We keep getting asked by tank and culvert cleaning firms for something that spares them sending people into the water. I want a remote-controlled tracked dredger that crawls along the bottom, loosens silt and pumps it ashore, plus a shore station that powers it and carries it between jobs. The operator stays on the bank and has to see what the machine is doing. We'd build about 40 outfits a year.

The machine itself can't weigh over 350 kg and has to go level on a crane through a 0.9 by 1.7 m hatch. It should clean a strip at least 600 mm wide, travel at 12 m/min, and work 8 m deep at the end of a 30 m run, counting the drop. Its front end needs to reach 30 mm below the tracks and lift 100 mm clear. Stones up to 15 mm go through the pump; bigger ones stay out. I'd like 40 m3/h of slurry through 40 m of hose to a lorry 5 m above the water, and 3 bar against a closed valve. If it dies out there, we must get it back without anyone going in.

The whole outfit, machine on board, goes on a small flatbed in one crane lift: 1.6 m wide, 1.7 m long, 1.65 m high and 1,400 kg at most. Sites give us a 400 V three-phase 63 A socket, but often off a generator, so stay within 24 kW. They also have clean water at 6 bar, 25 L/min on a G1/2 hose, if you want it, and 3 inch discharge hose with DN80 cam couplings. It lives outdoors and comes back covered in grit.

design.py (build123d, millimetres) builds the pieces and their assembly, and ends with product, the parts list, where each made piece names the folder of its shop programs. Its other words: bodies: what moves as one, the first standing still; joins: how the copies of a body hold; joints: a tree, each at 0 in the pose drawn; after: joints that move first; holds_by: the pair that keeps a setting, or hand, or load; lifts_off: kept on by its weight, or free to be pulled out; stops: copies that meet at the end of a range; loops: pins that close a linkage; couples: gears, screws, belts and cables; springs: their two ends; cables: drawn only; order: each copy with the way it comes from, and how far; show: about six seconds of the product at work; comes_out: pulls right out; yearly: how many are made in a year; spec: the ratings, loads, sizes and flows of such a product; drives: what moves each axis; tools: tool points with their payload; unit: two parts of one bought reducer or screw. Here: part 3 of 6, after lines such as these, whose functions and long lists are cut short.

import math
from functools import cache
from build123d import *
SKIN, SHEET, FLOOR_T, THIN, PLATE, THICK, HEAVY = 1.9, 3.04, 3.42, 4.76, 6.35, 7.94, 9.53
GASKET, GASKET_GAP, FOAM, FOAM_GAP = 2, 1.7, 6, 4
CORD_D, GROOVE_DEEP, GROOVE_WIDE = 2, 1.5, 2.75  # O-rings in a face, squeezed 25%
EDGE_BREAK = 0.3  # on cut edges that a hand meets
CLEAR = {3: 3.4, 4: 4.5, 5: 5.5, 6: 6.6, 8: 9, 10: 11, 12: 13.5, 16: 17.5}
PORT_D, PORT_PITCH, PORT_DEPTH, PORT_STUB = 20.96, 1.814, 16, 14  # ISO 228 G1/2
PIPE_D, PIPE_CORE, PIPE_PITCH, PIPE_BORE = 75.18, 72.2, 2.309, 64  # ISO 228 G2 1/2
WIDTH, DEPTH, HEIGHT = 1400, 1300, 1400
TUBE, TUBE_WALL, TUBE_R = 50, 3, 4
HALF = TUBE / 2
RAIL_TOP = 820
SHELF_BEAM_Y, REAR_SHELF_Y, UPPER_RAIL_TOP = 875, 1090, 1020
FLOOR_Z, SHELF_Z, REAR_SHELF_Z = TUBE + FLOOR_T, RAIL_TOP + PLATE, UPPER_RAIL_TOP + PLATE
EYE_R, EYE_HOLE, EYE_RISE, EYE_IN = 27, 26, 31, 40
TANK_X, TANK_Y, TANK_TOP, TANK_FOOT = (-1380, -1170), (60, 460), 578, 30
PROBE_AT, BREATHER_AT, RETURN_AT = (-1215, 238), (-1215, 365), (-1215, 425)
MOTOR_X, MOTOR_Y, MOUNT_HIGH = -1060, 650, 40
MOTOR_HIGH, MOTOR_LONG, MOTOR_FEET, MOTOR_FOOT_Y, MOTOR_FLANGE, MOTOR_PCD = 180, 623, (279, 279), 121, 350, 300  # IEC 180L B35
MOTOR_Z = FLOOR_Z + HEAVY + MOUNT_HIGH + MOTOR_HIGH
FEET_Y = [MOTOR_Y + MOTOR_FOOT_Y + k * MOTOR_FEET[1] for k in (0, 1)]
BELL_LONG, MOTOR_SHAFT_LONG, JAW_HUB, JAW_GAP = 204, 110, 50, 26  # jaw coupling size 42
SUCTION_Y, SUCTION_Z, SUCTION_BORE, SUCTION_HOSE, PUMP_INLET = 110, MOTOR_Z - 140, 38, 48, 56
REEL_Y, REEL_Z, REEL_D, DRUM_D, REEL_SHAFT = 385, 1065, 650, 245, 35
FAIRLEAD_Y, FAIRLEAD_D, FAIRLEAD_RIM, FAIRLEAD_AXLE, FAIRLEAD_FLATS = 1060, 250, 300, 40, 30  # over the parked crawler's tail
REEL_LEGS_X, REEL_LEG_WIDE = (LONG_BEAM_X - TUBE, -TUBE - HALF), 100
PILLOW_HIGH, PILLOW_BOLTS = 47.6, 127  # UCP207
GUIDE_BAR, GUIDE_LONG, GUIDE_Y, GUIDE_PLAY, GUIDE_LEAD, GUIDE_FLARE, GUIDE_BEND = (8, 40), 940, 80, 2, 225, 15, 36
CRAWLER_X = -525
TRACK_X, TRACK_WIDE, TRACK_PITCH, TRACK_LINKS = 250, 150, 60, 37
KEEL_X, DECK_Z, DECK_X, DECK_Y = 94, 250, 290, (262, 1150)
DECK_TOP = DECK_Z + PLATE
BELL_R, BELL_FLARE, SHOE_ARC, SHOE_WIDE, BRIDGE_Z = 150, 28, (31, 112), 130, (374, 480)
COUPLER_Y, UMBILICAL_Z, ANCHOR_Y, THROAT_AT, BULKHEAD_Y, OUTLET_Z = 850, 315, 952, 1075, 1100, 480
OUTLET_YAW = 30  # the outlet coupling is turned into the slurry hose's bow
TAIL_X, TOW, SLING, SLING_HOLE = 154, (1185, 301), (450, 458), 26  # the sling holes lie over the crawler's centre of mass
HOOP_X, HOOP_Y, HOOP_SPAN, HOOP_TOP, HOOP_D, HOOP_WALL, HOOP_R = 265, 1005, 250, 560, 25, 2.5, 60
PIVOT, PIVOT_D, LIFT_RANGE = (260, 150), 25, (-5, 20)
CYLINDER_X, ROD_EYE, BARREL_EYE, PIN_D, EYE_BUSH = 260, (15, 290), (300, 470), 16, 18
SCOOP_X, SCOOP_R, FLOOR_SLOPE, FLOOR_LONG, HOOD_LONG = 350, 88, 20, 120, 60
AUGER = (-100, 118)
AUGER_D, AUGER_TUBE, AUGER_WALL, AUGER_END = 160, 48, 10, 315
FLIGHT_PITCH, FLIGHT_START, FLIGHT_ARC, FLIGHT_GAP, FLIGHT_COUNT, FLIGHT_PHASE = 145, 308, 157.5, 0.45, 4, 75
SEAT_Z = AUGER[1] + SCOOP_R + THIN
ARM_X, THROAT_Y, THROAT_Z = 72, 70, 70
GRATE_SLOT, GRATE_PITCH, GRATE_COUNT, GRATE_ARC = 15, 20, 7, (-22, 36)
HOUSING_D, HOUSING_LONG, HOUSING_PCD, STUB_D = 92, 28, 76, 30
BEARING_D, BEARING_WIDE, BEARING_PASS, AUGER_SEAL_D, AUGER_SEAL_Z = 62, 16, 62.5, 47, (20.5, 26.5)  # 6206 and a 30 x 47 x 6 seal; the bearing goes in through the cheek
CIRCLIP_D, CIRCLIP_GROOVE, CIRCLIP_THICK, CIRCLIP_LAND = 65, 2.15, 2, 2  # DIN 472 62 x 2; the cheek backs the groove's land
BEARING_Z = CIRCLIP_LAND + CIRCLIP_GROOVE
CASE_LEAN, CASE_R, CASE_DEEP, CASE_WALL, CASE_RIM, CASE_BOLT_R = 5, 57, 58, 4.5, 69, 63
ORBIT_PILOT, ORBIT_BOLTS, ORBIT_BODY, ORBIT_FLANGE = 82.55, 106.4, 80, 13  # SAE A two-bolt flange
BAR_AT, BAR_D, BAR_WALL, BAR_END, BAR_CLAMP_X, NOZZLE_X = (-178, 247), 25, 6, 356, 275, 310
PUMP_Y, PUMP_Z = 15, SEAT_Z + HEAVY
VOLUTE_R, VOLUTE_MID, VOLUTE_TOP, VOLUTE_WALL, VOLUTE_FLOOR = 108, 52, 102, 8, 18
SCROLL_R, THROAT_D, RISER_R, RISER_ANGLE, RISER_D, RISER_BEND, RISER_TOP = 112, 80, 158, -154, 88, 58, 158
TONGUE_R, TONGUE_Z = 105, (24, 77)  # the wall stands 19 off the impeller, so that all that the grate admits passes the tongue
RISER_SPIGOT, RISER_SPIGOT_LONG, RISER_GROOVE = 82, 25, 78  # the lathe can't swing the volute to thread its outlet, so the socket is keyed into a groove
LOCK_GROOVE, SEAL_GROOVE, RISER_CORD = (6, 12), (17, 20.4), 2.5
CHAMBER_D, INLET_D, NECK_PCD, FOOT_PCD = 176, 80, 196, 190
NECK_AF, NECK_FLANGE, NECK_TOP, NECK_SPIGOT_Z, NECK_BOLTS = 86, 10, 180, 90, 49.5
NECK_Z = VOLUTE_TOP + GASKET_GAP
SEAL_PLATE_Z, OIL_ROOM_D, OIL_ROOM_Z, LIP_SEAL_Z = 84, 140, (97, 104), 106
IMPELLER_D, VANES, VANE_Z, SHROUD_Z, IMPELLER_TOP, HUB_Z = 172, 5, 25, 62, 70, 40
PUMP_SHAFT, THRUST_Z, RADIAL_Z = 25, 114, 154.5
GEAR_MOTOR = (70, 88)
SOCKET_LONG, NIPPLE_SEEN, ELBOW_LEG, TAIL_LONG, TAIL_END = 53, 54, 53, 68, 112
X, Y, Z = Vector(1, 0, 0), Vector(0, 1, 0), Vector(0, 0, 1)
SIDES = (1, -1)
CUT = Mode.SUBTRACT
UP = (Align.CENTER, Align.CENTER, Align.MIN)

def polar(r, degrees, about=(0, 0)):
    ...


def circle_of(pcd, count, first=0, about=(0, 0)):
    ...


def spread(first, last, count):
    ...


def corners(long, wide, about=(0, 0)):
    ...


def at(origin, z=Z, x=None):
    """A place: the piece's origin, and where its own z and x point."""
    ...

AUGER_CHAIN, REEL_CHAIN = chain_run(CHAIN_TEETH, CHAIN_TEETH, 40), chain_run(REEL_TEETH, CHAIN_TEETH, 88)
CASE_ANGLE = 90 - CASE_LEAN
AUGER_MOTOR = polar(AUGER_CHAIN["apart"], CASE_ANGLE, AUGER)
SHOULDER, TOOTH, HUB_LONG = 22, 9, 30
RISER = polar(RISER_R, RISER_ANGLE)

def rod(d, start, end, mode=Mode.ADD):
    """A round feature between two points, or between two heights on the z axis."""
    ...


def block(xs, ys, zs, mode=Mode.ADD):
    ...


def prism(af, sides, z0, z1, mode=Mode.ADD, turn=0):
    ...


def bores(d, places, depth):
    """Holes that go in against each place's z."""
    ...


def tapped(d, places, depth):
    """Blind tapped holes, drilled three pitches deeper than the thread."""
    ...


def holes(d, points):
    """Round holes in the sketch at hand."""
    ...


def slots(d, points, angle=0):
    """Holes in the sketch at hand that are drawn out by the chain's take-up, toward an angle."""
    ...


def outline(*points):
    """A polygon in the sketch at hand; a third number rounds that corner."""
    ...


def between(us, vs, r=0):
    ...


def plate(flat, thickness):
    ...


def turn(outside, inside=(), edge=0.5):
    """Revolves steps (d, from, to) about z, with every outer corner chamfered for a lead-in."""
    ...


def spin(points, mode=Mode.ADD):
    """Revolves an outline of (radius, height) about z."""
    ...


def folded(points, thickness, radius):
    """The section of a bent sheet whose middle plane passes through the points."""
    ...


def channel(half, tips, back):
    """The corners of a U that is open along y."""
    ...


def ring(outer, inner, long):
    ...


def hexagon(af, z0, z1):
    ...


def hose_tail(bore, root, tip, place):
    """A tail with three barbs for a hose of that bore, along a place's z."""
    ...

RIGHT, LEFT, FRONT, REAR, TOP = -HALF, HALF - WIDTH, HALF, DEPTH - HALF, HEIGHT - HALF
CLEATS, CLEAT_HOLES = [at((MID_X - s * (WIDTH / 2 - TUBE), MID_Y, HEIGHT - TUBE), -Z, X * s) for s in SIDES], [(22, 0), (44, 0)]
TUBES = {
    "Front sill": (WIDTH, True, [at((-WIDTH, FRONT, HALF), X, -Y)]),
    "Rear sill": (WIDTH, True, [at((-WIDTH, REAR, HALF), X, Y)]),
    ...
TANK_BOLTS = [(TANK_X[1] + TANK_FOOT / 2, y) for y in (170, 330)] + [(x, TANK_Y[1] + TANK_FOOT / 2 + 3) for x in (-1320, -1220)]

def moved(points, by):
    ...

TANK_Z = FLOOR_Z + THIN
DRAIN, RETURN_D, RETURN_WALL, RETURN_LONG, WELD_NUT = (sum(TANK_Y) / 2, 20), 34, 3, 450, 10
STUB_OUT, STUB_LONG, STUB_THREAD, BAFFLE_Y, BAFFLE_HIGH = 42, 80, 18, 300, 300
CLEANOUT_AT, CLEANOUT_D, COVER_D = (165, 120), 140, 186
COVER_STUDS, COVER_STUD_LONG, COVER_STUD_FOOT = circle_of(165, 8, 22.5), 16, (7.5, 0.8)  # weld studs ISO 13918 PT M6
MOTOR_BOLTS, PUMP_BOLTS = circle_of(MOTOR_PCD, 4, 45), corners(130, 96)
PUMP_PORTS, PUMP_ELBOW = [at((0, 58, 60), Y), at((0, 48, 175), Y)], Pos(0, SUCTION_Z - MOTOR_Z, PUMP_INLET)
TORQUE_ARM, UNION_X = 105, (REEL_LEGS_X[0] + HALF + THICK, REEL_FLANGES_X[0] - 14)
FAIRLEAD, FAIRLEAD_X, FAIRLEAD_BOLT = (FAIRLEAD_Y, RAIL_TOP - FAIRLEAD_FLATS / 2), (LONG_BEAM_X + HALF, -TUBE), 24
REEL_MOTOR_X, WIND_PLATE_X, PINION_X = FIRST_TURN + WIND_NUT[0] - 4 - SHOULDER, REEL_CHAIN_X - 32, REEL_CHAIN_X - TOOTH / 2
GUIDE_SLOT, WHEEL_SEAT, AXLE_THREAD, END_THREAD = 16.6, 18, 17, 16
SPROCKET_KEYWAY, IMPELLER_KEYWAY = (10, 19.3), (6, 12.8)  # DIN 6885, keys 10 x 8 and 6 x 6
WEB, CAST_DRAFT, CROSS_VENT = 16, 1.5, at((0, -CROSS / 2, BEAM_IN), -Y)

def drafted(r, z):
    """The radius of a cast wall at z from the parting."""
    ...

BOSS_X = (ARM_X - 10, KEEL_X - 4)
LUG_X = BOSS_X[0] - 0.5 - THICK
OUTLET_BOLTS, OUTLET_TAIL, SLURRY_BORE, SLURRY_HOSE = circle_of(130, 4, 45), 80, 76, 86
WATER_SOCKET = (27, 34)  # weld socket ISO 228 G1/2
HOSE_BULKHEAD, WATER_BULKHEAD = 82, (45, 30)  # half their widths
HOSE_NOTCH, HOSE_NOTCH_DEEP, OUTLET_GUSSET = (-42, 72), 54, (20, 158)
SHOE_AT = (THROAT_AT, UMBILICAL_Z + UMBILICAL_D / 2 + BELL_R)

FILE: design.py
def make_bend_shoe():
    """It carries the bell mouth's curve on upward, for the umbilical of the parked crawler rises to the fairlead."""
    with BuildPart() as shoe:
        with BuildSketch(Plane.XZ):
            between((-SHOE_WIDE / 2, SHOE_WIDE / 2), (0, THIN))
        revolve(axis=Axis((0, 0, BELL_R), X), revolution_arc=SHOE_ARC[1] - SHOE_ARC[0])
    return shoe.part


def make_shoe_web():
    front, rear, low, high = BULKHEAD_Y + HEAVY, SHOE_AT[0] + BELL_R, BRIDGE_Z[0] + 4, BRIDGE_Z[1] - 4
    with BuildSketch() as flat:
        outline((front, low), (rear, low), (rear, SHOE_AT[1] + 50), (front, high))
        with Locations(SHOE_AT):
            Circle(BELL_R - THIN, mode=Mode.INTERSECT)
    return plate(flat, THICK)


def make_shoe_bridge():
    """It spans the two bulkheads, over the anchor."""
    (foot, head), left = WATER_BULKHEAD, RISER[0] + HOSE_BULKHEAD
    right = [(-RISER[0] - foot + (foot - head) * (z - DECK_TOP) / (OUTLET_Z + head - DECK_TOP), z) for z in BRIDGE_Z]
    with BuildSketch() as flat:
        outline((left, BRIDGE_Z[0]), *right, (left, BRIDGE_Z[1]))
    return plate(flat, HEAVY)


def make_hose_bulkhead():
    """The slurry hose and its clamp lie in its notch; the tall horn carries the outlet plate."""
    half, (left, right), floor = HOSE_BULKHEAD, HOSE_NOTCH, OUTLET_Z - HOSE_NOTCH_DEEP
    with BuildSketch() as flat:
        outline((-half, DECK_TOP), (half, DECK_TOP), (half, BRIDGE_Z[1]), (right, BRIDGE_Z[1], 5), (right, floor, 40), (left, floor, 40), (left, OUTLET_Z + half, 10), (-half, OUTLET_Z + half))
    return plate(flat, HEAVY)


def make_outlet_plate():
    """It carries the outlet coupling; its edge toward +x is welded to the bulkhead."""
    half = HOSE_BULKHEAD
    with BuildSketch() as flat:
        outline((-half, -half), (half, -half), (half, half), (-half, half, 40))
        Circle(SLURRY_BORE / 2 + 3, mode=CUT)
        holes(10, OUTLET_BOLTS)
    return plate(flat, HEAVY)


def make_outlet_gusset():
    """It fills the wedge between the bulkhead and the outlet plate; its cut-off tip lets water out."""
    with BuildSketch() as flat:
        outline(*[(r, 0) for r in OUTLET_GUSSET], *[polar(r, OUTLET_YAW) for r in OUTLET_GUSSET[::-1]])
    return plate(flat, HEAVY)


def make_water_bulkhead():
    foot, head = WATER_BULKHEAD
    with BuildSketch() as flat:
        outline((-foot, DECK_TOP), (foot, DECK_TOP), (head, OUTLET_Z + head, 25), (-head, OUTLET_Z + head, 25))
        holes(WATER_SOCKET[0] + 0.3, [(0, OUTLET_Z)])
    return plate(flat, HEAVY)


def make_outlet_coupling():
    """DN80 cam coupling, male, with a flange and a 76 hose tail toward -z."""
    with BuildPart() as coupling:
        turn([(156, 0, 10), (91.5, 10, 35), (84, 35, 48), (91.5, 48, 65)], edge=1)
        hose_tail(SLURRY_BORE, 0, OUTLET_TAIL, at((0, 0, 0), -Z))
        rod(SLURRY_BORE - 9, -OUTLET_TAIL, 65, CUT)
        bores(CLEAR[10], [Pos(*p, 10) for p in OUTLET_BOLTS], 11)
    return coupling.part


def make_tow_eye():
    """It braces its bulkhead too, over a tail rib."""
    (y, z), back = TOW, BULKHEAD_Y + HEAVY
    with BuildSketch() as flat:
        outline((back, DECK_TOP), (DECK_Y[1] - 5, DECK_TOP), (y + 29, z - 31, 20), (y + 29, z + 24, 25), (back + 10, DECK_TOP + 135), (back, DECK_TOP + 135))
        holes(SLING_HOLE, [TOW])
    return plate(flat, HEAVY)


def make_guard_hoop():
    with BuildPart() as hoop:
        with BuildLine() as way:
            FilletPolyline(*[(x, 0, z) for x, z in channel(HOOP_SPAN / 2, 0, HOOP_TOP - DECK_TOP)], radius=HOOP_R)
        with BuildSketch(Plane((-HOOP_SPAN / 2, 0, 0))):
            Circle(HOOP_D / 2)
            Circle(HOOP_D / 2 - HOOP_WALL, mode=CUT)
        sweep(path=way.line)
    return hoop.part


# ---------------------------------------------------------------- crawler: head lift

def cylinder_length(lift):
    r, a = math.dist(ROD_EYE, PIVOT), math.degrees(math.atan2(ROD_EYE[1] - PIVOT[1], ROD_EYE[0] - PIVOT[0]))
    return math.dist(polar(r, a - lift, PIVOT), BARREL_EYE)


CLEVIS_GAP, CLEVIS_WIDE, BARREL_LONG, STROKE = HEAVY + 0.5, 28, 196, 120
SHUT = cylinder_length(LIFT_RANGE[1]) - 2
BARREL_PORTS = [at((0, 27, z), Y) for z in (48, 172)]
PIVOT_GRIP, PIN_GRIP = KEEL_X + THICK - LUG_X, CLEVIS_WIDE


def clevis(way):
    with BuildSketch(Plane.XZ) as ears:
        Circle(16)
        with Locations((0, way * 17)):
            Rectangle(32, 34)
        Circle(PIN_D / 2, mode=CUT)
    extrude(ears.sketch, CLEVIS_WIDE / 2, both=True)
    block((-20, 20), (-CLEVIS_GAP / 2, CLEVIS_GAP / 2), sorted((-way * 20, way * 28)), CUT)


def make_lift_barrel():
    """Bore 32; the pin along y at the origin, the rod toward +z."""
    with BuildPart() as barrel:
        clevis(1)
        turn([(42, 30, BARREL_LONG)], edge=2)
        for port in BARREL_PORTS:
            rod(26, (0, 0, port.position.Z), port.position)
        rod(32, 38, 38 + STROKE + 20, CUT)
        rod(16.05, 100, BARREL_LONG, CUT)
        bores(12, BARREL_PORTS, 9)
    return barrel.part


def make_lift_rod():
    """The pin at the origin, the piston toward -z."""
    with BuildPart() as ram:
        clevis(-1)
        rod(16, 38 - SHUT, -30)
        rod(31.95, 38 - SHUT, 58 - SHUT)
    return ram.part


FLAG_REACH = 45


def make_pivot_pin():
    with BuildPart() as pin:
        turn([(PIVOT_D - 0.06, -PIVOT_GRIP - 2, PLATE + 6)], edge=1)
    return pin.part


def make_pin_flag():
    with BuildSketch() as flat:
        Circle(21)
        with Locations((FLAG_REACH, 0)):
            Circle(13)
        make_hull()
        Circle(PIVOT_D / 2 + 0.1, mode=CUT)
        holes(CLEAR[8], [(FLAG_REACH, 0)])
    return plate(flat, PLATE)


CLIP_GROOVE, CLIP_THICK = 12, 1.3  # DIN 6799 12
PIN_GROOVE = (-PIN_GRIP - CLIP_THICK - 0.4, -PIN_GRIP - 0.2)


def make_cylinder_pin():
    with BuildPart() as pin:
        turn([(PIN_D - 0.06, PIN_GROOVE[0] - 4, PIN_GROOVE[0]), (CLIP_GROOVE, *PIN_GROOVE), (PIN_D - 0.06, PIN_GROOVE[1], 0), (PIN_D + 10, 0, 5)], edge=0.4)
    return pin.part


def make_pivot_boss():
    long = BOSS_X[1] - BOSS_X[0]
    with BuildPart() as boss:
        turn([(50, 0, long)], [(31, 0, long)])
    return boss.part


def make_pivot_bush():
    long = BOSS_X[1] - BOSS_X[0]
    with BuildPart() as bush:
        turn([(31.08, 0, long), (42, long, long + 3.6)], [(PIVOT_D + 0.3, 0, long + 3.6)])  # pressed in, it leaves 0.28 of play for the bosses, which are welded on one mandrel
    return bush.part


# ---------------------------------------------------------------- crawler: scoop and auger

SCOOP_OUT, ROLL_ANGLE, LIP_BEVEL, LIP_LAND = SCOOP_R + THIN, 180 - FLOOR_SLOPE, 30, 1
CHEEK_OUT = SCOOP_X + HEAVY
LIP = polar(-FLOOR_LONG, FLOOR_SLOPE, polar(SCOOP_OUT, FLOOR_SLOPE - 90, AUGER))
HOOD_Y, CLAMP_SCREW = AUGER[0] - HOOD_LONG, at((BAR_AT[0], BAR_AT[1] + 22, HEAVY / 2), Y)
CASE_SCREWS = ([polar(CASE_BOLT_R, a) for a in (90, 150, 210, 270)] + [polar(CASE_BOLT_R, a, (AUGER_CHAIN["apart"], 0)) for a in (90, 30, -30, -90)]
               + [(AUGER_CHAIN["apart"] / 2, s * CASE_BOLT_R) for s in SIDES])
HOUSING_SCREWS, CAP_SCREWS = circle_of(HOUSING_PCD, 4, 45), circle_of(HOUSING_PCD, 4)
HOUSING_DOWELS, DOWEL = circle_of(HOUSING_PCD, 2), (6, 20)

DOWEL_SLOT, DOWEL_SLOT_DEEP = 8, 11.5  # the second dowel stands in a slot that points at the first, so that their distance may scatter
JOURNAL_END = SCOOP_X - BEARING_Z
SLIDE, SLIDE_SCREWS, JACK_V, CHEEK_TOP = (132, 124), corners(72, 100), -22, AUGER_CHAIN["apart"] + CASE_RIM + 3
JACK_SCREW = at((SLIDE[0] / 2, JACK_V, HEAVY / 2), X)
FOOT_BOLTS = [polar(FOOT_PCD / 2, a) for a in (0, 60, 120, 180)]
CROSS_BOLT_X, CROSS_HOLE, STUB_IN, BOLT_TURN = 290, 10.2, 245, 195
END_FLOAT = 0.6  # takes up the tolerance of the welded scoop's width


def make_scoop_shell():
    """The floor's underside at z = 0 and its lip at y = 0."""
    centre = (FLOOR_LONG, SCOOP_OUT)
    with BuildPart() as shell:
        with BuildSketch(Plane.YZ):
            with BuildLine():
                ends = [polar(r, ROLL_ANGLE - 90, centre) for r in (SCOOP_OUT, SCOOP_R)]
                for r, end in zip((SCOOP_OUT, SCOOP_R), ends):
                    ThreePointArc(polar(r, -90, centre), polar(r, 0, centre), end)
                Polyline(ends[0], *[polar(HOOD_LONG, ROLL_ANGLE, p) for p in ends], ends[1])
                Polyline((FLOOR_LONG, 0), (EDGE_BREAK, 0), (0, EDGE_BREAK), (0, LIP_LAND), ((THIN - LIP_LAND) / math.tan(math.radians(LIP_BEVEL)), THIN), (FLOOR_LONG, THIN))
            make_face()
        extrude(amount=SCOOP_X, both=True)
        for k in range(GRATE_COUNT):
            with BuildSketch(Plane.YZ.offset((k - GRATE_COUNT // 2) * GRATE_PITCH)):
                outline(centre, *[polar(1.4 * SCOOP_OUT, a - FLOOR_SLOPE, centre) for a in GRATE_ARC])
            extrude(amount=GRATE_SLOT / 2, both=True, mode=CUT)
    return shell.part


def cheek(top):
    """The outline that both cheeks share, with the corners of its upper edge."""
    toe, r = polar(-6, FLOOR_SLOPE + 70, LIP), SCOOP_OUT + 6
    heel = polar(r / math.cos(math.radians(45 - FLOOR_SLOPE / 2)), FLOOR_SLOPE / 2 - 45, AUGER)
    outline((*toe, 2), (*heel, r), *top, (*polar(238, CASE_ANGLE, toe), 4))
    holes(BEARING_PASS, [AUGER])
    holes(6, moved(HOUSING_SCREWS, AUGER))


def on_case(u, v):
    return polar(v, CASE_ANGLE + 90, polar(u, CASE_ANGLE, AUGER))


def make_left_cheek():
    with BuildSketch() as flat:
        cheek([(AUGER[0] + SCOOP_OUT + 6, SEAT_Z + 12, 60)])
        holes(6, moved(CAP_SCREWS, AUGER))
    return plate(flat, HEAVY)


def make_right_cheek():
    top, apart = CHEEK_TOP, AUGER_CHAIN["apart"]
    with BuildSketch() as flat:
        cheek([(AUGER[0] + SCOOP_OUT + 6, SEAT_Z - 30, 40), (*on_case(top - 132, -CASE_RIM - 1), 40), (*on_case(top, -CASE_RIM - 1), 30), (*on_case(top, CASE_RIM + 1), 30), on_case(102, CASE_RIM + 1)])
        slots(40, [AUGER_MOTOR], CASE_ANGLE)
        holes(8, [on_case(apart + u, v) for u, v in SLIDE_SCREWS])
        holes(5, [on_case(*p) for p in CASE_SCREWS])
        holes(DOWEL[0], moved(HOUSING_DOWELS, AUGER))
    return plate(flat, HEAVY)


def make_motor_slide():
    """It carries the auger's motor. The jack screw draws it toward +x to tension the chain, and four screws clamp it to the cheek."""
    with BuildPart() as slide:
        with BuildSketch():
            RectangleRounded(*SLIDE, 20)
            Circle(ORBIT_PILOT / 2 + 0.125, mode=CUT)
            holes(10, circle_of(ORBIT_BOLTS, 2))
            slots(CLEAR[8], SLIDE_SCREWS, 180)
        extrude(amount=HEAVY)
        tapped(5, [JACK_SCREW], 20)
    return slide.part


def make_jack_lug():
    """It lies on the cheek's top edge, with x across the cheek from its inner face."""
    with BuildSketch() as flat:
        between((-HEAVY - 4, HEAVY), (-13, 13), 3)
        holes(CLEAR[5], [(-HEAVY / 2, 0)])
    return plate(flat, THIN)


GRATE_RIB = 28


def make_grate_rib():
    """One stands behind each bar of the grate, so that a wedged stone stalls the auger first."""
    with BuildSketch() as flat:
        with Locations(AUGER):
            Circle(SCOOP_OUT + GRATE_RIB)
            Circle(SCOOP_OUT, mode=CUT)
        floor, top = THROAT_Z + THIN / 2 + 0.5, polar(2 * SCOOP_OUT, GRATE_ARC[1] + 8, AUGER)
        Polygon((AUGER[0], floor), (top[0], floor), top, AUGER, align=None, mode=Mode.INTERSECT)
    return plate(flat, THIN)


def make_lift_arm():
    y, z = PIVOT
    with BuildSketch() as flat:
        outline((AUGER[0] + 30, SEAT_Z), (AUGER[0] + 30, THROAT_Z - 14), (THROAT_Y + 20, THROAT_Z - 14, 30), (y + 36, z - 30, 34), (y + 36, z + 30, 32), (140, SEAT_Z))
        holes(2 * SCOOP_OUT, [AUGER])
        holes(50.3, [PIVOT])
    return plate(flat, THICK)


THROAT_BEND = 6
THROAT_WAY = [(AUGER[0] + math.sqrt(SCOOP_OUT**2 - (AUGER[1] - THROAT_Z - THIN / 2) ** 2), THROAT_Z), (THROAT_Y, THROAT_Z), (THROAT_Y, SEAT_Z)]


def make_throat_wall():
    with BuildPart() as wall:
        extrude(Plane.YZ * folded(THROAT_WAY, THIN, THROAT_BEND), ARM_X, both=True)
    return wall.part


def make_pump_seat():
    with BuildSketch() as flat:
        outline((-88, AUGER[0] - PUMP_Y - 8, 8), (88, AUGER[0] - PUMP_Y - 8, 8), (112, -40, 20), (112, 105, 40), (-112, 105, 40), (-112, -40, 20))
        Circle(INLET_D / 2, mode=CUT)
        holes(CLEAR[8], FOOT_BOLTS)
    return plate(flat, HEAVY)


def make_lift_lug():
    y, z = ROD_EYE
    with BuildSketch() as flat:
        outline((AUGER[0] - 30, SEAT_Z), (AUGER[0], SEAT_Z), AUGER, (AUGER[0] + SCOOP_OUT + 12, AUGER[1]), (y + 18, z - 40, 40), (y + 18, z + 18, 17), (y - 10, z + 18, 14), (y - 50, z - 30, 30), (AUGER[0] - 30, SEAT_Z + 8))
        holes(2 * SCOOP_OUT, [AUGER])
        holes(EYE_BUSH, [ROD_EYE])
    return plate(flat, HEAVY)


def make_bar_clamp():
    y, z = BAR_AT
    with BuildPart() as clamp:
        with BuildSketch():
            outline((y - 20, z - 20, 5), (HOOD_Y + 2, z - 20), (HOOD_Y + 2, SEAT_Z), (HOOD_Y + 42, SEAT_Z), (HOOD_Y + 42, SEAT_Z + 10), (y + 24, z + 22, 5), (y - 20, z + 22, 5))
            holes(BAR_D + 0.3, [BAR_AT])
        extrude(amount=HEAVY)
        bores(5, [CLAMP_SCREW], 14)
    return clamp.part


NOZZLE_AIM = -110
NOZZLE_SEATS = [at((*polar(BAR_D / 2, 0), BAR_END + x), X) for x in (-NOZZLE_X, 0, NOZZLE_X)]


def make_jet_bar():
    with BuildPart() as bar:
        Cylinder(BAR_D / 2, 2 * BAR_END, align=UP)
        Hole(BAR_D / 2 - BAR_WALL)
        bores(8, NOZZLE_SEATS, BAR_WALL + 3)
    return bar.part


def make_bar_plug():
    with BuildSketch() as flat:
        Circle(BAR_D / 2)
    return plate(flat, SHEET)


def make_bar_elbow():
    """Weld elbow with a swaged hose ferrule, which points to +x."""
    with BuildPart() as elbow:
        with BuildLine() as way:
            FilletPolyline((0, 0, 0), (0, 0, 15), (58, 0, 15), radius=13.5)
        rod(27, (22, 0, 15), (58, 0, 15))
        for d, mode in ((BAR_D, Mode.ADD), (BAR_D - 2 * BAR_WALL, CUT)):
            with BuildSketch():
                Circle(d / 2)
            sweep(path=way.line, mode=mode)
    return elbow.part


def make_jet_nozzle():
    with BuildPart() as nozzle:
        hexagon(13, 0, 9)
        spin([(0, -6), (4, -6), (4, 9), (5, 9), (5, 20), (3.5, 24), (0, 24)])
        rod(2.5, -7, 25, CUT)
    return nozzle.part


def make_bearing_housing():
    """The face that bears on the cheek at z = 0; seats for a circlip, a 6206 bearing and a 30 x 47 seal."""
    shoulder, lip = BEARING_Z + BEARING_WIDE, AUGER_SEAL_Z[1]
    with BuildPart() as housing:
        turn([(HOUSING_D, 0, HOUSING_LONG)], [(BEARING_D, 0, shoulder), (AUGER_SEAL_D, shoulder, lip), (STUB_D + 2, lip, HOUSING_LONG)])
        rod(CIRCLIP_D, CIRCLIP_LAND, BEARING_Z, CUT)
        bores(CLEAR[6], [Pos(*p, HOUSING_LONG) for p in HOUSING_SCREWS], HOUSING_LONG + 1)
        bores(DOWEL[0], [Pos(*p, HOUSING_LONG) for p in HOUSING_DOWELS], HOUSING_LONG + 1)
        with BuildSketch(), Locations(HOUSING_DOWELS[1]):
            SlotOverall(DOWEL_SLOT, DOWEL[0])
        extrude(amount=DOWEL_SLOT_DEEP, mode=CUT)
    return housing.part


def make_bearing_circlip():
    """DIN 472, as it sits in its groove."""
    eyes = [polar(CIRCLIP_D / 2 - 5, s * 24) for s in SIDES]
    with BuildSketch() as flat:
        Circle(CIRCLIP_D / 2)
        holes(CIRCLIP_D - 9, [(1, 0)])
        Polygon((0, 0), polar(CIRCLIP_D, -22), polar(CIRCLIP_D, 22), align=None, mode=CUT)
        with Locations(*eyes):
            Circle(3.6)
        holes(2.5, eyes)
    return plate(flat, CIRCLIP_THICK)


def make_dowel():
    with BuildPart() as dowel:
        turn([(DOWEL[0], 0, DOWEL[1])])
    return dowel.part


def make_bearing_cap():
    with BuildSketch() as flat:
        Circle(HOUSING_D / 2)
        holes(CLEAR[6], CAP_SCREWS)
    return plate(flat, SHEET)


def cross_hole(z, far=-40):
    rod(CROSS_HOLE, (40, 0, z), (far, 0, z), CUT)


def make_auger_tube():
    """Both ends are bored H7 for the stubs."""
    seat = STUB_IN - 2
    with BuildPart() as tube:
        turn([(AUGER_TUBE, -AUGER_END, AUGER_END)], [(STUB_D, -AUGER_END, -seat), (AUGER_TUBE - 2 * AUGER_WALL, -seat, seat), (STUB_D, seat, AUGER_END)])
        for side in SIDES:
            cross_hole(side * CROSS_BOLT_X, 0)
            rod(10, (0, 0, side * CROSS_BOLT_X), (-40, 0, side * CROSS_BOLT_X), CUT)
    return tube.part


def helicoid(radii, angles, below, above):
    """A right-handed slab on the flight's screw surface; below and above give its faces' heights at each radius."""
    spots, lead = spread(*radii, 9), FLIGHT_PITCH / 360
    with BuildPart() as slab:
        with BuildSketch(Plane.XZ) as section:
            with BuildLine():
                faces = [Spline(*[(r, side(r)) for r in spots]) for side in (below, above)]
                Line(faces[0] @ 0, faces[1] @ 0)
                Line(faces[0] @ 1, faces[1] @ 1)
            make_face()
        way = Edge.make_helix(FLIGHT_PITCH, lead * (angles[1] - angles[0]), radii[0])
        add(Pos(0, 0, lead * angles[0]) * Rot(0, 0, angles[0]) * Solid.sweep(section.sketch.face(), way, is_frenet=True))
    return slab.part


def flight_face(r):
    """Half the flight's thickness, measured along the axis."""
    return THIN / 2 * math.hypot(1, FLIGHT_PITCH / (2 * math.pi * r))


def make_left_flight():
    return helicoid((AUGER_TUBE / 2 + 0.1, AUGER_D / 2), (0, FLIGHT_ARC - FLIGHT_GAP), lambda r: -flight_face(r), flight_face)


def make_right_flight():
    with BuildPart() as flight:
        mirror(make_left_flight(), Plane.XY)
    return flight.part


def stub_steps():
    return [(STUB_D - 0.03, STUB_IN, AUGER_END + 1), (STUB_D + 0.01, AUGER_END + 1, JOURNAL_END)]


def make_idle_stub():
    with BuildPart() as stub:
        turn([stub_steps()[0], (STUB_D + 0.01, AUGER_END + 1, JOURNAL_END + END_FLOAT), (38, JOURNAL_END + END_FLOAT, SCOOP_X + 6)])
        cross_hole(CROSS_BOLT_X)
    return stub.part


STUB_KEY, IMPELLER_KEY = (8, 7, 25), (6, 6, 22)  # DIN 6885 A
STUB_END = SCOOP_X + SHOULDER + HUB_LONG - 1
STUB_KEY_Z, IMPELLER_KEY_Z = SCOOP_X + SHOULDER + 14.5, (HUB_Z + IMPELLER_TOP) / 2 + 0.5
STUB_SEAT, STUB_KEY_FLOOR, IMPELLER_SEAT, IMPELLER_KEY_FLOOR = 24.98, 8.5, 19.98, 6.5
AUGER_TURN = CASE_ANGLE + AUGER_CHAIN["phases"][0]


def keyway(key, floor, z):
    with BuildSketch(Plane((floor, 0, z), x_dir=Z, z_dir=X)) as slot:
        SlotOverall(key[2], key[0])
    extrude(slot.sketch, 20, mode=CUT)


def make_drive_stub():
    with BuildPart() as stub:
        turn([*stub_steps(), (38, JOURNAL_END, SCOOP_X + SHOULDER), (STUB_SEAT, SCOOP_X + SHOULDER, STUB_END)])
        keyway(STUB_KEY, STUB_KEY_FLOOR, STUB_KEY_Z)
        tapped(8, [Pos(0, 0, STUB_END)], END_THREAD)
        cross_hole(CROSS_BOLT_X)
    return stub.part


CASE_FLANGE, CASE_SEAT, CASE_SPOT = 7, 5.5, 10  # the cast rim, and the height and diameter of its spot faces, DIN 974 for M5


def case_body(*points):
    """The round-ended form that an outline of (radius, height) makes about both sprockets."""
    apart = AUGER_CHAIN["apart"]
    with BuildPart() as form:
        with BuildSketch(Plane.YZ) as half:
            outline((0, points[0][1]), *points, (0, points[-1][1]))
        end = revolve(half.sketch, Axis.Z, 180, mode=Mode.PRIVATE)
        side = extrude(half.sketch, apart, dir=X, mode=Mode.PRIVATE)
        add([end, side, *[Pos(apart, 0, 0) * Rot(0, 0, 180) * s for s in (end, side)]])
    return form.part


def case_outside(stock=0):
    return case_body((CASE_RIM + stock * math.tan(math.radians(CAST_DRAFT)), -stock), (drafted(CASE_RIM, CASE_FLANGE), CASE_FLANGE), (CASE_R - 0.3, CASE_FLANGE, 2), (drafted(CASE_R, CASE_DEEP), CASE_DEEP, 11))


def case_hollow(stock=0, reach=0):
    r, deep = CASE_R - CASE_WALL, CASE_DEEP - CASE_WALL
    return case_body(*[(drafted(r, reach), -stock - reach)] * bool(reach), (r, -stock), (drafted(r, deep), deep, 6.5))


def make_chain_case():
    with BuildPart() as case:
        add(case_outside())
        add(case_hollow(), mode=CUT)
        bores(CLEAR[5], [Pos(*p, CASE_FLANGE) for p in CASE_SCREWS], CASE_FLANGE + 1)
        bores(CASE_SPOT, [Pos(*p, CASE_FLANGE) for p in CASE_SCREWS], CASE_FLANGE - CASE_SEAT)
    return case.part


def make_case_gasket():
    apart = AUGER_CHAIN["apart"]
    with BuildSketch() as flat:
        with Locations((apart / 2, 0)):
            SlotCenterToCenter(apart, 2 * CASE_RIM)
            SlotCenterToCenter(apart, 2 * (CASE_R - CASE_WALL), mode=CUT)
        holes(CLEAR[5], CASE_SCREWS)
    return plate(flat, GASKET)


# ---------------------------------------------------------------- crawler: slurry pump

NECK_SCREWS, WEAR_SCREWS, WEAR_SINK = circle_of(NECK_PCD, 6, 205), circle_of(136, 3, 30), 13.44  # ISO 10642 M6
MOTOR_SCREWS = circle_of(NECK_BOLTS * math.sqrt(2), 4)
RISER_END = RISER_TOP + RISER_SPIGOT_LONG
THROAT_ANGLE = RISER_ANGLE + math.degrees(math.acos(SCROLL_R / RISER_R))
SCROLL_SWEEP = 280


def oval(plane, wide, high, fullness):
    points = [(wide * math.copysign(abs(c) ** (2 / fullness), c), high * math.copysign(abs(s) ** (2 / fullness), s)) for c, s in circle_of(2, 16, 11.25)]
    return Wire([Edge.make_spline([plane.from_local_coords(p) for p in points], periodic=True, parameters=list(range(17)))])


def scroll(wall, top):
    """The spiral and its upturned outlet, inside the skin by wall. The skin swells through the bend, which the sand scours, and leaves 7 under the spigot's grooves."""
    r, swell, sections = THROAT_D / 2, 0 if wall else (RISER_D - THROAT_D) / 2, []
    for k in range(12):
        f, angle = k / 11, THROAT_ANGLE + SCROLL_SWEEP * (1 - k / 11)
        inner, outer = 62 + (SCROLL_R - r - 62) * f, 101 + (SCROLL_R + r - 101) * f
        plane = Plane((*polar((inner + outer) / 2, angle), VOLUTE_MID), x_dir=(*polar(1, angle), 0), z_dir=(*polar(1, angle - 90), 0))
        sections.append(oval(plane, (outer - inner) / 2 - wall, 33 + 4 * min(1, 2 * f) - wall, 2.8 - 0.4 * f**4))
    across, along = plane.x_dir, plane.z_dir
    start = Vector(*RISER, VOLUTE_MID) - along * RISER_BEND
    sections.append(oval(Plane((plane.origin + start) / 2, across, along), r - wall, r - 2 - wall, 2.2))
    for a in spread(0, 90, 6):
        (c, s), size = polar(1, a), r - wall + swell * math.sin(math.radians(a))
        sections.append(oval(Plane(start + along * RISER_BEND * s + Z * RISER_BEND * (1 - c), across, along * c + Z * s), size, size, 2))
    size -= (top - VOLUTE_MID - RISER_BEND) / (200 if wall else 45)
    return Solid.make_loft(sections) + Solid.make_loft([sections[-1], oval(Plane((*RISER, top), across, Z), size, size, 2)], ruled=True)


@cache
def volute_outside(stock=0):
    with BuildPart() as body:
        rim, belly, top = VOLUTE_R + 1.5, TONGUE_R + VOLUTE_WALL + 1, VOLUTE_TOP + stock
        side = [(rim, -stock), (rim, TONGUE_Z[0] - 12, 12), (belly, TONGUE_Z[0] + 2, 12), (belly, VOLUTE_MID), (belly, TONGUE_Z[1] - 2, 12), (rim, TONGUE_Z[1] + 14, 12), (rim, top)]
        spin([(0, -stock), *[(drafted(r, abs(z - VOLUTE_MID)), z, *blend) for r, z, *blend in side], (0, top)])
        add(scroll(0, RISER_END + stock))
    return body.part


@cache
def volute_passage():
    with BuildPart() as passage:
        add(scroll(VOLUTE_WALL, RISER_END + 30))
        spin([(0, TONGUE_Z[0]), *[(TONGUE_R, z, 8) for z in TONGUE_Z], (0, TONGUE_Z[1])])
        rod(40, *[(*polar(r, THROAT_ANGLE - 35), VOLUTE_MID + 3) for r in (90, 118)])  # blunts the tongue
    return passage.part


def make_volute():
    with BuildPart() as volute:
        add(volute_outside())
        add(volute_passage(), mode=CUT)
        rod(CHAMBER_D, VOLUTE_FLOOR, VOLUTE_TOP, CUT)
        rod(INLET_D, 0, VOLUTE_FLOOR, CUT)
        with BuildSketch(Plane((*RISER, RISER_TOP))):
            Circle(RISER_D / 2 + 3)
            Circle(RISER_SPIGOT / 2 - 0.05, mode=CUT)
        extrude(amount=RISER_SPIGOT_LONG, mode=CUT)
        for low, high in (LOCK_GROOVE, SEAL_GROOVE):
            with BuildSketch(Plane((*RISER, RISER_TOP + low))):
                Circle(RISER_D / 2)
                Circle(RISER_GROOVE / 2, mode=CUT)
            extrude(amount=high - low, mode=CUT)
        tapped(8, [Pos(*p, VOLUTE_TOP) for p in NECK_SCREWS] + [at((*p, 0), -Z) for p in FOOT_BOLTS], 12)
        bores(6, [Pos(*p, VOLUTE_FLOOR) for p in WEAR_SCREWS], VOLUTE_FLOOR + 1)
    return volute.part


def make_wear_plate():
    with BuildPart() as liner:
        with BuildSketch():
            Circle(CHAMBER_D / 2 - 2)
            Circle(INLET_D / 2, mode=CUT)
        extrude(amount=PLATE)
        with Locations(*[(*p, PLATE) for p in WEAR_SCREWS]):
            CounterSinkHole(CLEAR[6] / 2, WEAR_SINK / 2, counter_sink_angle=90)
    return liner.part


def make_pump_gasket():
    """Its thickness sets the vanes' clearance over the wear plate."""
    with BuildSketch() as flat:
        Circle(VOLUTE_R)
        Circle(CHAMBER_D / 2 + 0.3, mode=CUT)
        holes(CLEAR[8], NECK_SCREWS)
    return plate(flat, GASKET)


NECK_BORE = [(OIL_ROOM_D, NECK_SPIGOT_Z, OIL_ROOM_Z[1]), (34, OIL_ROOM_Z[1], LIP_SEAL_Z), (40, LIP_SEAL_Z, THRUST_Z - 1), (45, THRUST_Z - 1, THRUST_Z), (52, THRUST_Z, NECK_TOP)]
PLATE_SCREWS, PLATE_SINK, OIL_PLUGS = circle_of(158, 4, 45), 11.2, circle_of(122, 2, 160)  # ISO 10642 M5; plugs DIN 908 M10 x 1
PLATE_GROOVE = (NECK_SPIGOT_Z + 2.25, NECK_SPIGOT_Z + 2.25 + GROOVE_WIDE)
NECK_RIM = NECK_Z + NECK_FLANGE
NECK_BREAK = 0.5  # the chamfer of the flange's rim
NECK_SEAL, MOTOR_SEAL = 52, 46  # the bores of the O-rings under and on the motor plate


def neck_casting(stock=0):
    """Parted at the flange's upper face."""
    slope = 2 if stock else 0
    with BuildPart() as casting:
        spin([(0, NECK_SPIGOT_Z - stock), (CHAMBER_D / 2 - 0.05 + stock - (0 if stock else 0.5), NECK_SPIGOT_Z - stock), (CHAMBER_D / 2 - 0.05 + stock + slope / 100, NECK_SPIGOT_Z + 0.5 - stock),
              (CHAMBER_D / 2 - 0.05 + stock + slope / 3, NECK_Z - stock), (VOLUTE_R + stock, NECK_Z - stock), (VOLUTE_R + stock + slope / 5, NECK_RIM), (0, NECK_RIM)])
        with BuildSketch(Plane.XY.offset(NECK_RIM)):
            RegularPolygon(NECK_AF / 2 + 1, 8, major_radius=False, rotation=22.5)
        extrude(amount=NECK_TOP + stock - NECK_RIM, taper=1.2)
        spin([(0, NECK_RIM), (NECK_AF / 2 + 9, NECK_RIM), (NECK_AF / 2 - 2, NECK_RIM + 7), (0, NECK_RIM + 7)])
    return casting.part


def make_pump_neck():
    with BuildPart() as neck:
        add(neck_casting())
        chamfer(neck.edges().filter_by(GeomType.CIRCLE).group_by(SortBy.RADIUS)[-1].sort_by(Axis.Z)[-1], NECK_BREAK)
        way = [(d / 2, z) for d, *ends in NECK_BORE for z in ends]
        rim, floor = NECK_SEAL / 2 + GROOVE_WIDE, NECK_TOP - GROOVE_DEEP
        spin([(0, NECK_SPIGOT_Z), (OIL_ROOM_D / 2 + 0.6, NECK_SPIGOT_Z), (OIL_ROOM_D / 2, NECK_SPIGOT_Z + 1.2), *way[1:-1], (26, floor - 0.3), (26.3, floor), (rim, floor), (rim, NECK_TOP), (0, NECK_TOP)], CUT)
        bores(CLEAR[8], [Pos(*p, NECK_RIM) for p in NECK_SCREWS], NECK_FLANGE + 1)
        tapped(6, [Pos(*p, NECK_TOP) for p in MOTOR_SCREWS], 15)
        tapped(5, [at((*p, NECK_SPIGOT_Z), -Z) for p in PLATE_SCREWS], 12)
        bores(10, [Pos(*p, NECK_RIM) for p in OIL_PLUGS], NECK_RIM - OIL_ROOM_Z[1] + 1)
    return neck.part


def make_seal_plate():
    """It carries the face seal's seat and shuts the oil room: 0.1 L that wets the faces when the pump runs dry, and shows a leak at the plugs before it reaches the lip seal."""
    pilot, seat = OIL_ROOM_D - 0.05, SEAL_PLATE_Z + 10
    with BuildPart() as cover:
        turn([(CHAMBER_D - 1, SEAL_PLATE_Z, NECK_SPIGOT_Z), (pilot, NECK_SPIGOT_Z, PLATE_GROOVE[0]), (OIL_ROOM_D - 2 * GROOVE_DEEP, *PLATE_GROOVE), (pilot, PLATE_GROOVE[1], OIL_ROOM_Z[0])],
             [(41, SEAL_PLATE_Z, seat), (32, seat, OIL_ROOM_Z[0])], 0.3)
        with Locations(*[at((*p, SEAL_PLATE_Z), -Z) for p in PLATE_SCREWS]):
            CounterSinkHole(CLEAR[5] / 2, PLATE_SINK / 2, counter_sink_angle=90)
    return cover.part


def make_oil_plug():
    with BuildPart() as plug:
        turn([(10, -8, 0), (14, 0, 3)])
        prism(5, 6, -2, 3, CUT)
    return plug.part


def impeller_casting(stock=0):
    """Parted at the shroud's back; the vanes trail for a clockwise turn seen from above."""
    r = IMPELLER_D / 2
    with BuildPart() as casting:
        spin([(0, HUB_Z - stock), (18, HUB_Z - stock), (20, SHROUD_Z, 8), (r, SHROUD_Z), (r + 0.25, IMPELLER_TOP), (24, IMPELLER_TOP), (23, IMPELLER_TOP + stock), (0, IMPELLER_TOP + stock)] if stock else
             [(0, HUB_Z), (18 + 2 * 1.5 / (SHROUD_Z - HUB_Z + 1.5), HUB_Z), (20, SHROUD_Z, 8), (r, SHROUD_Z), (r + 0.25, IMPELLER_TOP), (0, IMPELLER_TOP)])
        roots = []
        for z, thick in ((SHROUD_Z + 1, 8.5), (VANE_Z - stock, 6.5 - stock / 19)):
            with BuildSketch(Plane.XY.offset(z), mode=Mode.PRIVATE) as vane:
                SlotArc(Edge.make_three_point_arc(polar(38, 0), polar(58, 48), polar(r - 5, 88)), thick)
            roots.append(vane.sketch.face().outer_wire())
        add([Rot(0, 0, k * 360 / VANES) * Solid.make_loft(roots, ruled=True) for k in range(VANES)])
    return casting.part


def make_impeller():
    with BuildPart() as impeller:
        add(impeller_casting())
        spin([(0, HUB_Z), (10.5, HUB_Z), (10, HUB_Z + 0.5), (10, IMPELLER_TOP - 0.5), (10.5, IMPELLER_TOP), (0, IMPELLER_TOP)], CUT)
        block((0, IMPELLER_KEYWAY[1]), (-IMPELLER_KEYWAY[0] / 2, IMPELLER_KEYWAY[0] / 2), (HUB_Z, IMPELLER_TOP), CUT)  # without the root radius that the broach leaves
    return impeller.part


TANG, TANG_PLAY, TANG_DEEP, PUMP_COLLAR = 8, 0.2, 10, THRUST_Z + 30


def make_pump_shaft():
    with BuildPart() as shaft:
        turn([(IMPELLER_SEAT, HUB_Z + 1, IMPELLER_TOP), (PUMP_SHAFT - 0.02, IMPELLER_TOP, THRUST_Z - 2), (PUMP_SHAFT + 0.01, THRUST_Z - 2, PUMP_COLLAR), (31, PUMP_COLLAR, RADIAL_Z), (PUMP_SHAFT + 0.01, RADIAL_Z, NECK_TOP)])
        keyway(IMPELLER_KEY, IMPELLER_KEY_FLOOR, IMPELLER_KEY_Z)
        tapped(8, [at((0, 0, HUB_Z + 1), -Z)], END_THREAD)
        block((-(TANG + TANG_PLAY) / 2, (TANG + TANG_PLAY) / 2), (-20, 20), (NECK_TOP - TANG_DEEP, NECK_TOP), CUT)
    return shaft.part


def make_neck_pillar():
    with BuildPart() as pillar:
        hexagon(16, 0, 80)
        rod(8, -20, 0)
    return pillar.part


def make_bearing_spacer():
    """The upper one also centres the motor's pilot in the bearings' bore."""
    long = NECK_TOP - RADIAL_Z - 15
    with BuildPart() as spacer:
        turn([(51.97, 0, long)], [(44, 0, long)])
    return spacer.part


def make_motor_plate():
    with BuildSketch() as flat:
        Circle(52)
        with Locations((0, 88)):
            Circle(22)
        make_hull()
        Circle(22.25, mode=CUT)
        holes(CLEAR[6], MOTOR_SCREWS)
        holes(20, [(0, 88)])
    return plate(flat, HEAVY)


GEAR_PORTS = [at((*polar(16, a), GEAR_MOTOR[1]), Z, (*polar(1, toward), 0)) for a, toward in ((-45, 15), (135, 22))]  # pressure and return


def make_pump_motor():
    side, high = GEAR_MOTOR
    with BuildPart() as motor:
        with BuildSketch():
            RectangleRounded(side, side, 9, rotation=45)
        extrude(amount=high)
        turn([(43.97, -HEAVY - 5, 0.5)])
        rod(28, -HEAVY - 5, -HEAVY + 0.5, CUT)
        rod(18.2, -HEAVY, 45, CUT)
        spin([(r, z) for r, zs in ((MOTOR_SEAL / 2, (0, GROOVE_DEEP)), (MOTOR_SEAL / 2 + GROOVE_WIDE, (GROOVE_DEEP, 0))) for z in zs], CUT)
        bores(CLEAR[6], [Pos(*p, high) for p in MOTOR_SCREWS], high + 1)
        bores(PORT_D, GEAR_PORTS, PORT_DEPTH)
    return motor.part


def make_pump_motor_shaft():
    with BuildPart() as shaft:
        rod(18, -HEAVY - TANG_DEEP + 1, 44.9)
        for side in SIDES:
            block(sorted((side * TANG / 2, side * 10)), (-10, 10), (-30, -HEAVY + 0.5), CUT)
    return shaft.part


SOCKET_SEAT, SOCKET_THREAD, SOCKET_RUNOUT, SOCKET_SCREW_Z, SOCKET_D = RISER_SPIGOT_LONG + 0.5, 16, 6, sum(LOCK_GROOVE) / 2, 94
SOCKET_SCREWS = [at((*polar(SOCKET_D / 2, a), SOCKET_SCREW_Z), (*polar(1, a), 0), Z) for a in (-17, 73, 163, 253)]
DOG_LONG, DOG_POINT = 10, 2.25  # ISO 4028 M8 x 10


def make_riser_socket():
    start = SOCKET_LONG - SOCKET_THREAD
    with BuildPart() as socket:
        turn([(SOCKET_D + 3, 0, 5), (SOCKET_D, 5, SOCKET_LONG)], [(RISER_SPIGOT, 0, SOCKET_SEAT), (PIPE_BORE, SOCKET_SEAT, start - SOCKET_RUNOUT), (PIPE_CORE, start - SOCKET_RUNOUT, start), (PIPE_D, start, SOCKET_LONG)])
        bores(8, SOCKET_SCREWS, 9)
    return socket.part


def make_dog_screw():
    with BuildPart() as screw:
        turn([(5.5, -DOG_LONG, DOG_POINT - DOG_LONG), (8, DOG_POINT - DOG_LONG, 0)], edge=0.3)
        prism(4, 6, -3, 0, CUT)
    return screw.part


def make_riser_nipple():
    return ring(PIPE_D, PIPE_BORE + 2, NIPPLE_SEEN + 28)


def make_riser_elbow():
    """One mouth at z = 0, the other toward +y."""
    mouths = [at((0, 0, 0), -Z), at((0, ELBOW_LEG, ELBOW_LEG), Y)]
    with BuildPart() as elbow:
        with BuildLine() as way:
            FilletPolyline((0, 0, 0), (0, 0, ELBOW_LEG), (0, ELBOW_LEG, ELBOW_LEG), radius=43)
        add([mouth * Pos(0, 0, -8) * ring(87, 70, 8) for mouth in mouths])
        for d, mode in ((82, Mode.ADD), (PIPE_BORE + 4, CUT)):
            with BuildSketch():
                Circle(d / 2)
            sweep(path=way.line, mode=mode)
        bores(PIPE_D, mouths, 14.5)
    return elbow.part


def make_hose_tail():
    with BuildPart() as tail:
        turn([(PIPE_D, -14, 0), (80, 0, TAIL_LONG - 20), (88, TAIL_LONG - 20, TAIL_LONG - 12), (82, TAIL_LONG - 12, TAIL_LONG)], edge=1.5)
        hose_tail(SLURRY_BORE, TAIL_LONG, TAIL_END, Pos())
        rod(PIPE_BORE + 2, -14, TAIL_END, CUT)
    return tail.part


# ---------------------------------------------------------------- layout: where each copy stands, what holds it, and when it goes in

PLACES, PLACE_OF, BODIES, JOINS = {}, {}, {"station": []}, []
CRAWLER, ASHORE = Pos(CRAWLER_X, 0, FLOOR_Z), ("station", "rotor", "reel", "reel drive", "fairlead", "level wind", "right wind roller", "left wind roller", "door", "lower latch", "upper latch")
HAND = {1: "right", -1: "left"}


def fit(name, body, *places):
    """Adds copies of a piece to a body, and gives their names. The crawler's pieces are placed in its own frame."""
    names = []
    for place in places:
        PLACES.setdefault(name, []).append(place if body in ASHORE else CRAWLER * place)
        names.append(f"{name}-{len(PLACES[name])}")
        PLACE_OF[names[-1]] = PLACES[name][-1]
    BODIES.setdefault(body, []).extend(names)
    return names


def join(kind, firsts, seconds):
    JOINS.extend([a, b, kind] for a in firsts for b in seconds)


def pair(kind, firsts, seconds):
    JOINS.extend([a, b, kind] for a, b in zip(firsts, seconds))


def xyz(v):
    return [round(c, 4) + 0.0 for c in v]


def aim(place, way=Z):
    return (place * Pos(way)).position - place.position


def put(names, way=None, travel=None, **more):
    return [{"put": names, **({"from": xyz(way), "travel": travel} if way is not None else {}), **more}]


def each(names, way, travel):
    return [step for name in names for step in put([name], way, travel)]


def home(names, travel, way=Z, then=None):
    """Each copy comes in along its own axis, after a move from "then" if it has one; those that share an axis go in together."""
    ways = {}
    for name in names:
        ways.setdefault(tuple(xyz(aim(PLACE_OF[name], way))), []).append(name)
    return [step for way, some in ways.items() for step in (put(some, path=[xyz(Vector(way) * travel), xyz(then)]) if then else put(some, way, travel))]


def group(name, steps, way=None, travel=None, **more):
    return [{"group": name, "steps": steps}, *put(["@" + name], way, travel, **more)]


def axial(side, x, centre, turned=0):
    """On an axis across the machine, facing outward on that side."""
    return at((side * x, *centre), X * side, (0, *polar(1, turned)))


def upright(side, x, thickness):
    """A plate drawn in y and z, from x outward on that side."""
    return at((x if side > 0 else -x - thickness, 0, 0), X)


def facing(y, x=0):
    """A plate drawn in x and z, whose back lies at y."""
    return at((x, y, 0), -Y)


def on_top(points, z, by=(0, 0)):
    return [Pos(*p, z) for p in moved(points, by)]


# Frame: MIG welded at every tube end but the roof beam's, and ground flush under the sheets
tubes = {name: fit(name, "station", *places) for name, (_, _, places) in TUBES.items()}
roof_beam = tubes.pop("Roof beam")
extent = {copy: [sorted(getattr((PLACE_OF[copy] * Pos(k, k, z)).position, c) for k, z in ((-HALF, 0), (HALF, TUBES[name][0]))) for c in "XYZ"] for name in tubes for copy in tubes[name]}
for a in extent:
    for b in extent:
        shared = sorted(min(p[1], q[1]) - max(p[0], q[0]) for p, q in zip(extent[a], extent[b]))
        if a < b and shared[0] > -0.01 and shared[1] > 20:
            join("weld", [a], [b])
tube_list = [copy for name in tubes for copy in tubes[name]]
floor = fit("Floor", "station", Pos(0, 0, TUBE))
join("weld", floor, tubes["Floor bearer"] + tubes["Right sill"] + tubes["Left sill"])
floor_nuts = fit("Weld nut", "station", *[at((*p, TUBE), -Z) for p in TANK_BOLTS])
join("weld", floor_nuts, floor)
guides = fit("Track guide", "station", *[Pos(CRAWLER_X + s * (TRACK_X - TRACK_WIDE / 2 - GUIDE_PLAY - GUIDE_BAR[0] / 2), GUIDE_Y, FLOOR_Z + GUIDE_BAR[1] / 2) * Rot(0, 90 - 90 * s, 0) for s in SIDES])
STOP_X = TAIL_X - 1.5 * HEAVY - 4.5
bay_stops = fit("Bay stop", "station", *[CRAWLER * upright(s, STOP_X, HEAVY) for s in SIDES])
join("weld", bay_stops, floor + tubes["Rear sill"])
join("weld", guides, floor)
beds = fit("Motor bed", "station", *[Pos(MOTOR_X, y, FLOOR_Z) for y in FEET_Y])
join("weld", beds, floor)
shelves = [fit(name, "station", Pos(0, 0, z))[0] for name, z in (("Valve shelf", RAIL_TOP), ("Cabinet shelf", RAIL_TOP), ("Rear shelf", UPPER_RAIL_TOP))]
join("weld", shelves[:2], tubes["Long beam"])
pair("weld", [*shelves, shelves[2]], [*tubes["Left rail"], "Side rail-3", *tubes["Rear rail"][2:]])
cleats = fit("Beam cleat", "station", *CLEATS)
pair("weld", cleats, tubes["Left post"] + tubes["Right post"])
legs = fit("Reel leg", "station", *[Pos(x, REEL_Y, RAIL_TOP - TUBE) for x in REEL_LEGS_X])

seats = fit("Pillow seat", "station", *[Pos(x, REEL_Y, REEL_Z - PILLOW_HIGH - HEAVY) for x in REEL_LEGS_X])
pair("weld", legs + legs, [*tubes["Long beam"], "Side rail-1", *seats])
torque_pad, guard = fit("Torque pad", "station", at((UNION_X[0] - THICK, REEL_Y, REEL_Z - TORQUE_ARM), X)), fit("Chain guard", "station", upright(-1, TUBE - 10, SHEET))
pair("weld", torque_pad + guard * 2, [legs[0], "Side rail-1", "Right post-1"])
FAIRLEAD_SEATS = [at((x, FAIRLEAD_Y, RAIL_TOP), Z, X * s) for x, s in zip(FAIRLEAD_X, SIDES)]
fairlead_brackets = fit("Fairlead bracket", "station", *FAIRLEAD_SEATS)
pair("weld", fairlead_brackets, ["Long beam-1", "Side rail-2"])
wind_plates = fit("Reel motor plate", "station", upright(1, REEL_MOTOR_X, HEAVY)) + fit("Wind plate", "station", upright(1, WIND_PLATE_X, HEAVY))
join("weld", wind_plates, tubes["Shelf beam"])
eyes = fit("Lifting eye", "station", *[at((x, y + HEAVY / 2, HEIGHT), -Y) for y in (FRONT, REAR) for x in (-EYE_IN, EYE_IN - WIDTH)])
eye_pads = fit("Eye pad", "station", *[Pos(x, y, HEIGHT) for y in (FRONT, REAR) for x in (-EYE_IN, EYE_IN - WIDTH)])
pair("weld", eye_pads * 2, tubes["Front head"] * 2 + tubes["Rear head"] * 2 + eyes)
rails_from, heads_from = tube_list.index("Short beam-1"), tube_list.index("Upright-1")
frame_steps = (put(tube_list[:1]) + each(tube_list[1:rails_from], Z, 100) + group("floor", put(floor) + home(floor_nuts, 15), Z, 1400) + put(beds + guides + bay_stops, Z, 100) + each(tube_list[rails_from:heads_from], Z, 650)
               + put(shelves, Z, 650) + put(guard, -X, 20) + put(legs, Z, 100) + put(seats, Z, 50) + put(torque_pad, X, 20) + put(wind_plates + fairlead_brackets + cleats, Z, 100)
               + each(tube_list[heads_from:], Z, 100) + put(eye_pads, Z, 80) + put(eyes, Z, 80))

# Fairlead
FAIRLEAD_PLACE = axial(1, FAIRLEAD_X[0], FAIRLEAD)
station_steps = (put(fit("Fairlead axle", "station", FAIRLEAD_PLACE) + fit("Fairlead roller", "fairlead", FAIRLEAD_PLACE), path=[[0, 0, -200], [0, -DEPTH, 0]])
                 + home(fit("Fairlead bolt", "station", *[p * Pos(FAIRLEAD_BOLT, 0, HEAVY) for p in FAIRLEAD_SEATS]), 62)
                 + home(fit("Lock nut M12", "station", *[p * at((FAIRLEAD_BOLT, 0, -FAIRLEAD_FLATS), -Z) for p in FAIRLEAD_SEATS]), 25))

# Oil tank: TIG welded, tight all round
tank_base, tank_shell = fit("Tank base", "station", Pos(0, 0, FLOOR_Z)), fit("Tank shell", "station", Pos(0, 0, TANK_Z))
tank_side, tank_lid = fit("Tank side", "station", at((TANK_X[0], 0, TANK_Z), X)), fit("Tank lid", "station", Pos(0, 0, TANK_TOP - HEAVY))
DRAIN_BOSS = at((TANK_X[0], DRAIN[0], TANK_Z + DRAIN[1]), -X)
drain_boss, return_pipe = fit("Drain boss", "station", DRAIN_BOSS), fit("Return pipe", "station", at((*RETURN_AT, TANK_TOP - HEAVY), -Z))
pair("weld", drain_boss + return_pipe, tank_side + tank_lid)
STUB_END_OUT, CLEANOUT = at((TANK_X[1] + STUB_OUT, SUCTION_Y, SUCTION_Z), X), at((TANK_X[0], CLEANOUT_AT[0], TANK_Z + CLEANOUT_AT[1]), -X)
COCK, STRAINER = STUB_END_OUT * Pos(0, 0, 2 - STUB_THREAD), STUB_END_OUT * at((0, 0, STUB_THREAD - 2 - STUB_LONG), -Z)
suction, baffle = fit("Suction stub", "station", STUB_END_OUT * Pos(0, 0, -STUB_LONG)), fit("Tank baffle", "station", Pos(0, 0, TANK_Z) * facing(BAFFLE_Y))
join("weld", baffle, tank_base + tank_shell)
join("weld", tank_base + tank_lid, tank_shell + tank_side)
join("weld", tank_shell, tank_side + suction)
cover_studs = fit("Cover stud", "station", *[CLEANOUT * Pos(p) for p in COVER_STUDS])
join("weld", cover_studs, tank_side)
TANK_RETURN = Pos(*RETURN_AT, TANK_TOP)
tank_steps = (put(tank_base) + put(tank_shell, Z, 100) + put(baffle, -X, 220) + put(tank_side, -X, 50) + group("tank lid", put(tank_lid) + home(return_pipe, 20), Z, 500) + put(suction, X, 50) + home(drain_boss + cover_studs, 20)
              + put(fit("Suction strainer", "station", STRAINER), path=[[-20, 0, 0], [0, CLEANOUT_AT[0] - SUCTION_Y, 30], [-200, 0, 0]])
              + home(fit("Cover gasket", "station", CLEANOUT * Pos(0, 0, (GASKET_GAP - GASKET) / 2)), 20) + home(fit("Tank cover", "station", CLEANOUT * Pos(0, 0, GASKET_GAP)), 20)
              + home(fit("Lock nut M6", "station", *[CLEANOUT * Pos(*p, GASKET_GAP + THIN) for p in COVER_STUDS]), 14)
              + home(fit("Tank probe", "station", Pos(*PROBE_AT, TANK_TOP)), 420)
              + home(fit("Breather", "station", Pos(*BREATHER_AT, TANK_TOP)) + fit("Return end", "station", TANK_RETURN) + fit("Drain plug", "station", DRAIN_BOSS * Pos(0, 0, HEAVY)), 30))
station_steps += group("tank", tank_steps, -X, 300) + home(fit("Screw M8x20", "station", *on_top(TANK_BOLTS, TANK_Z)), 25, then=X * 250) + home(fit("Suction cock", "station", COCK), 20)

# Power pack
MOTOR = at((MOTOR_X, MOTOR_Y, MOTOR_Z), -Y)
OIL_PUMP = MOTOR * Pos(0, 0, BELL_LONG)
FEET = [(MOTOR_X + s * MOTOR_FEET[0] / 2, y) for s in SIDES for y in FEET_Y]
main_motor, oil_pump = (fit(name, "station", place) + fit(name + " shaft", "rotor", place) for name, place in (("Main motor", MOTOR), ("Tandem pump", OIL_PUMP)))
jaw = fit("Jaw coupling", "rotor", MOTOR * Pos(0, 0, MOTOR_SHAFT_LONG - JAW_HUB))
join("press", jaw, main_motor[1:])  # a keyed H7/k6 seat; both hubs and the spider are drawn as one
pack_steps = (put(main_motor) + put(jaw, -Y, 80) + home(fit("Bell housing", "station", MOTOR), 150) + home(fit("Bell bolt", "station", *[MOTOR * Pos(*p, 16) for p in MOTOR_BOLTS]), 57)
              + [step for p in MOTOR_BOLTS for step in home(fit("Lock nut M16", "station", MOTOR * at((*p, -16), -Z)), 24, then=aim(MOTOR, Vector(p)))]
              + home(oil_pump, 70) + home(fit("Flange screw", "station", *[OIL_PUMP * Pos(*p, 16) for p in PUMP_BOLTS]), 32) + home(fit("Hose end", "station", *[OIL_PUMP * p for p in PUMP_PORTS]), 20))
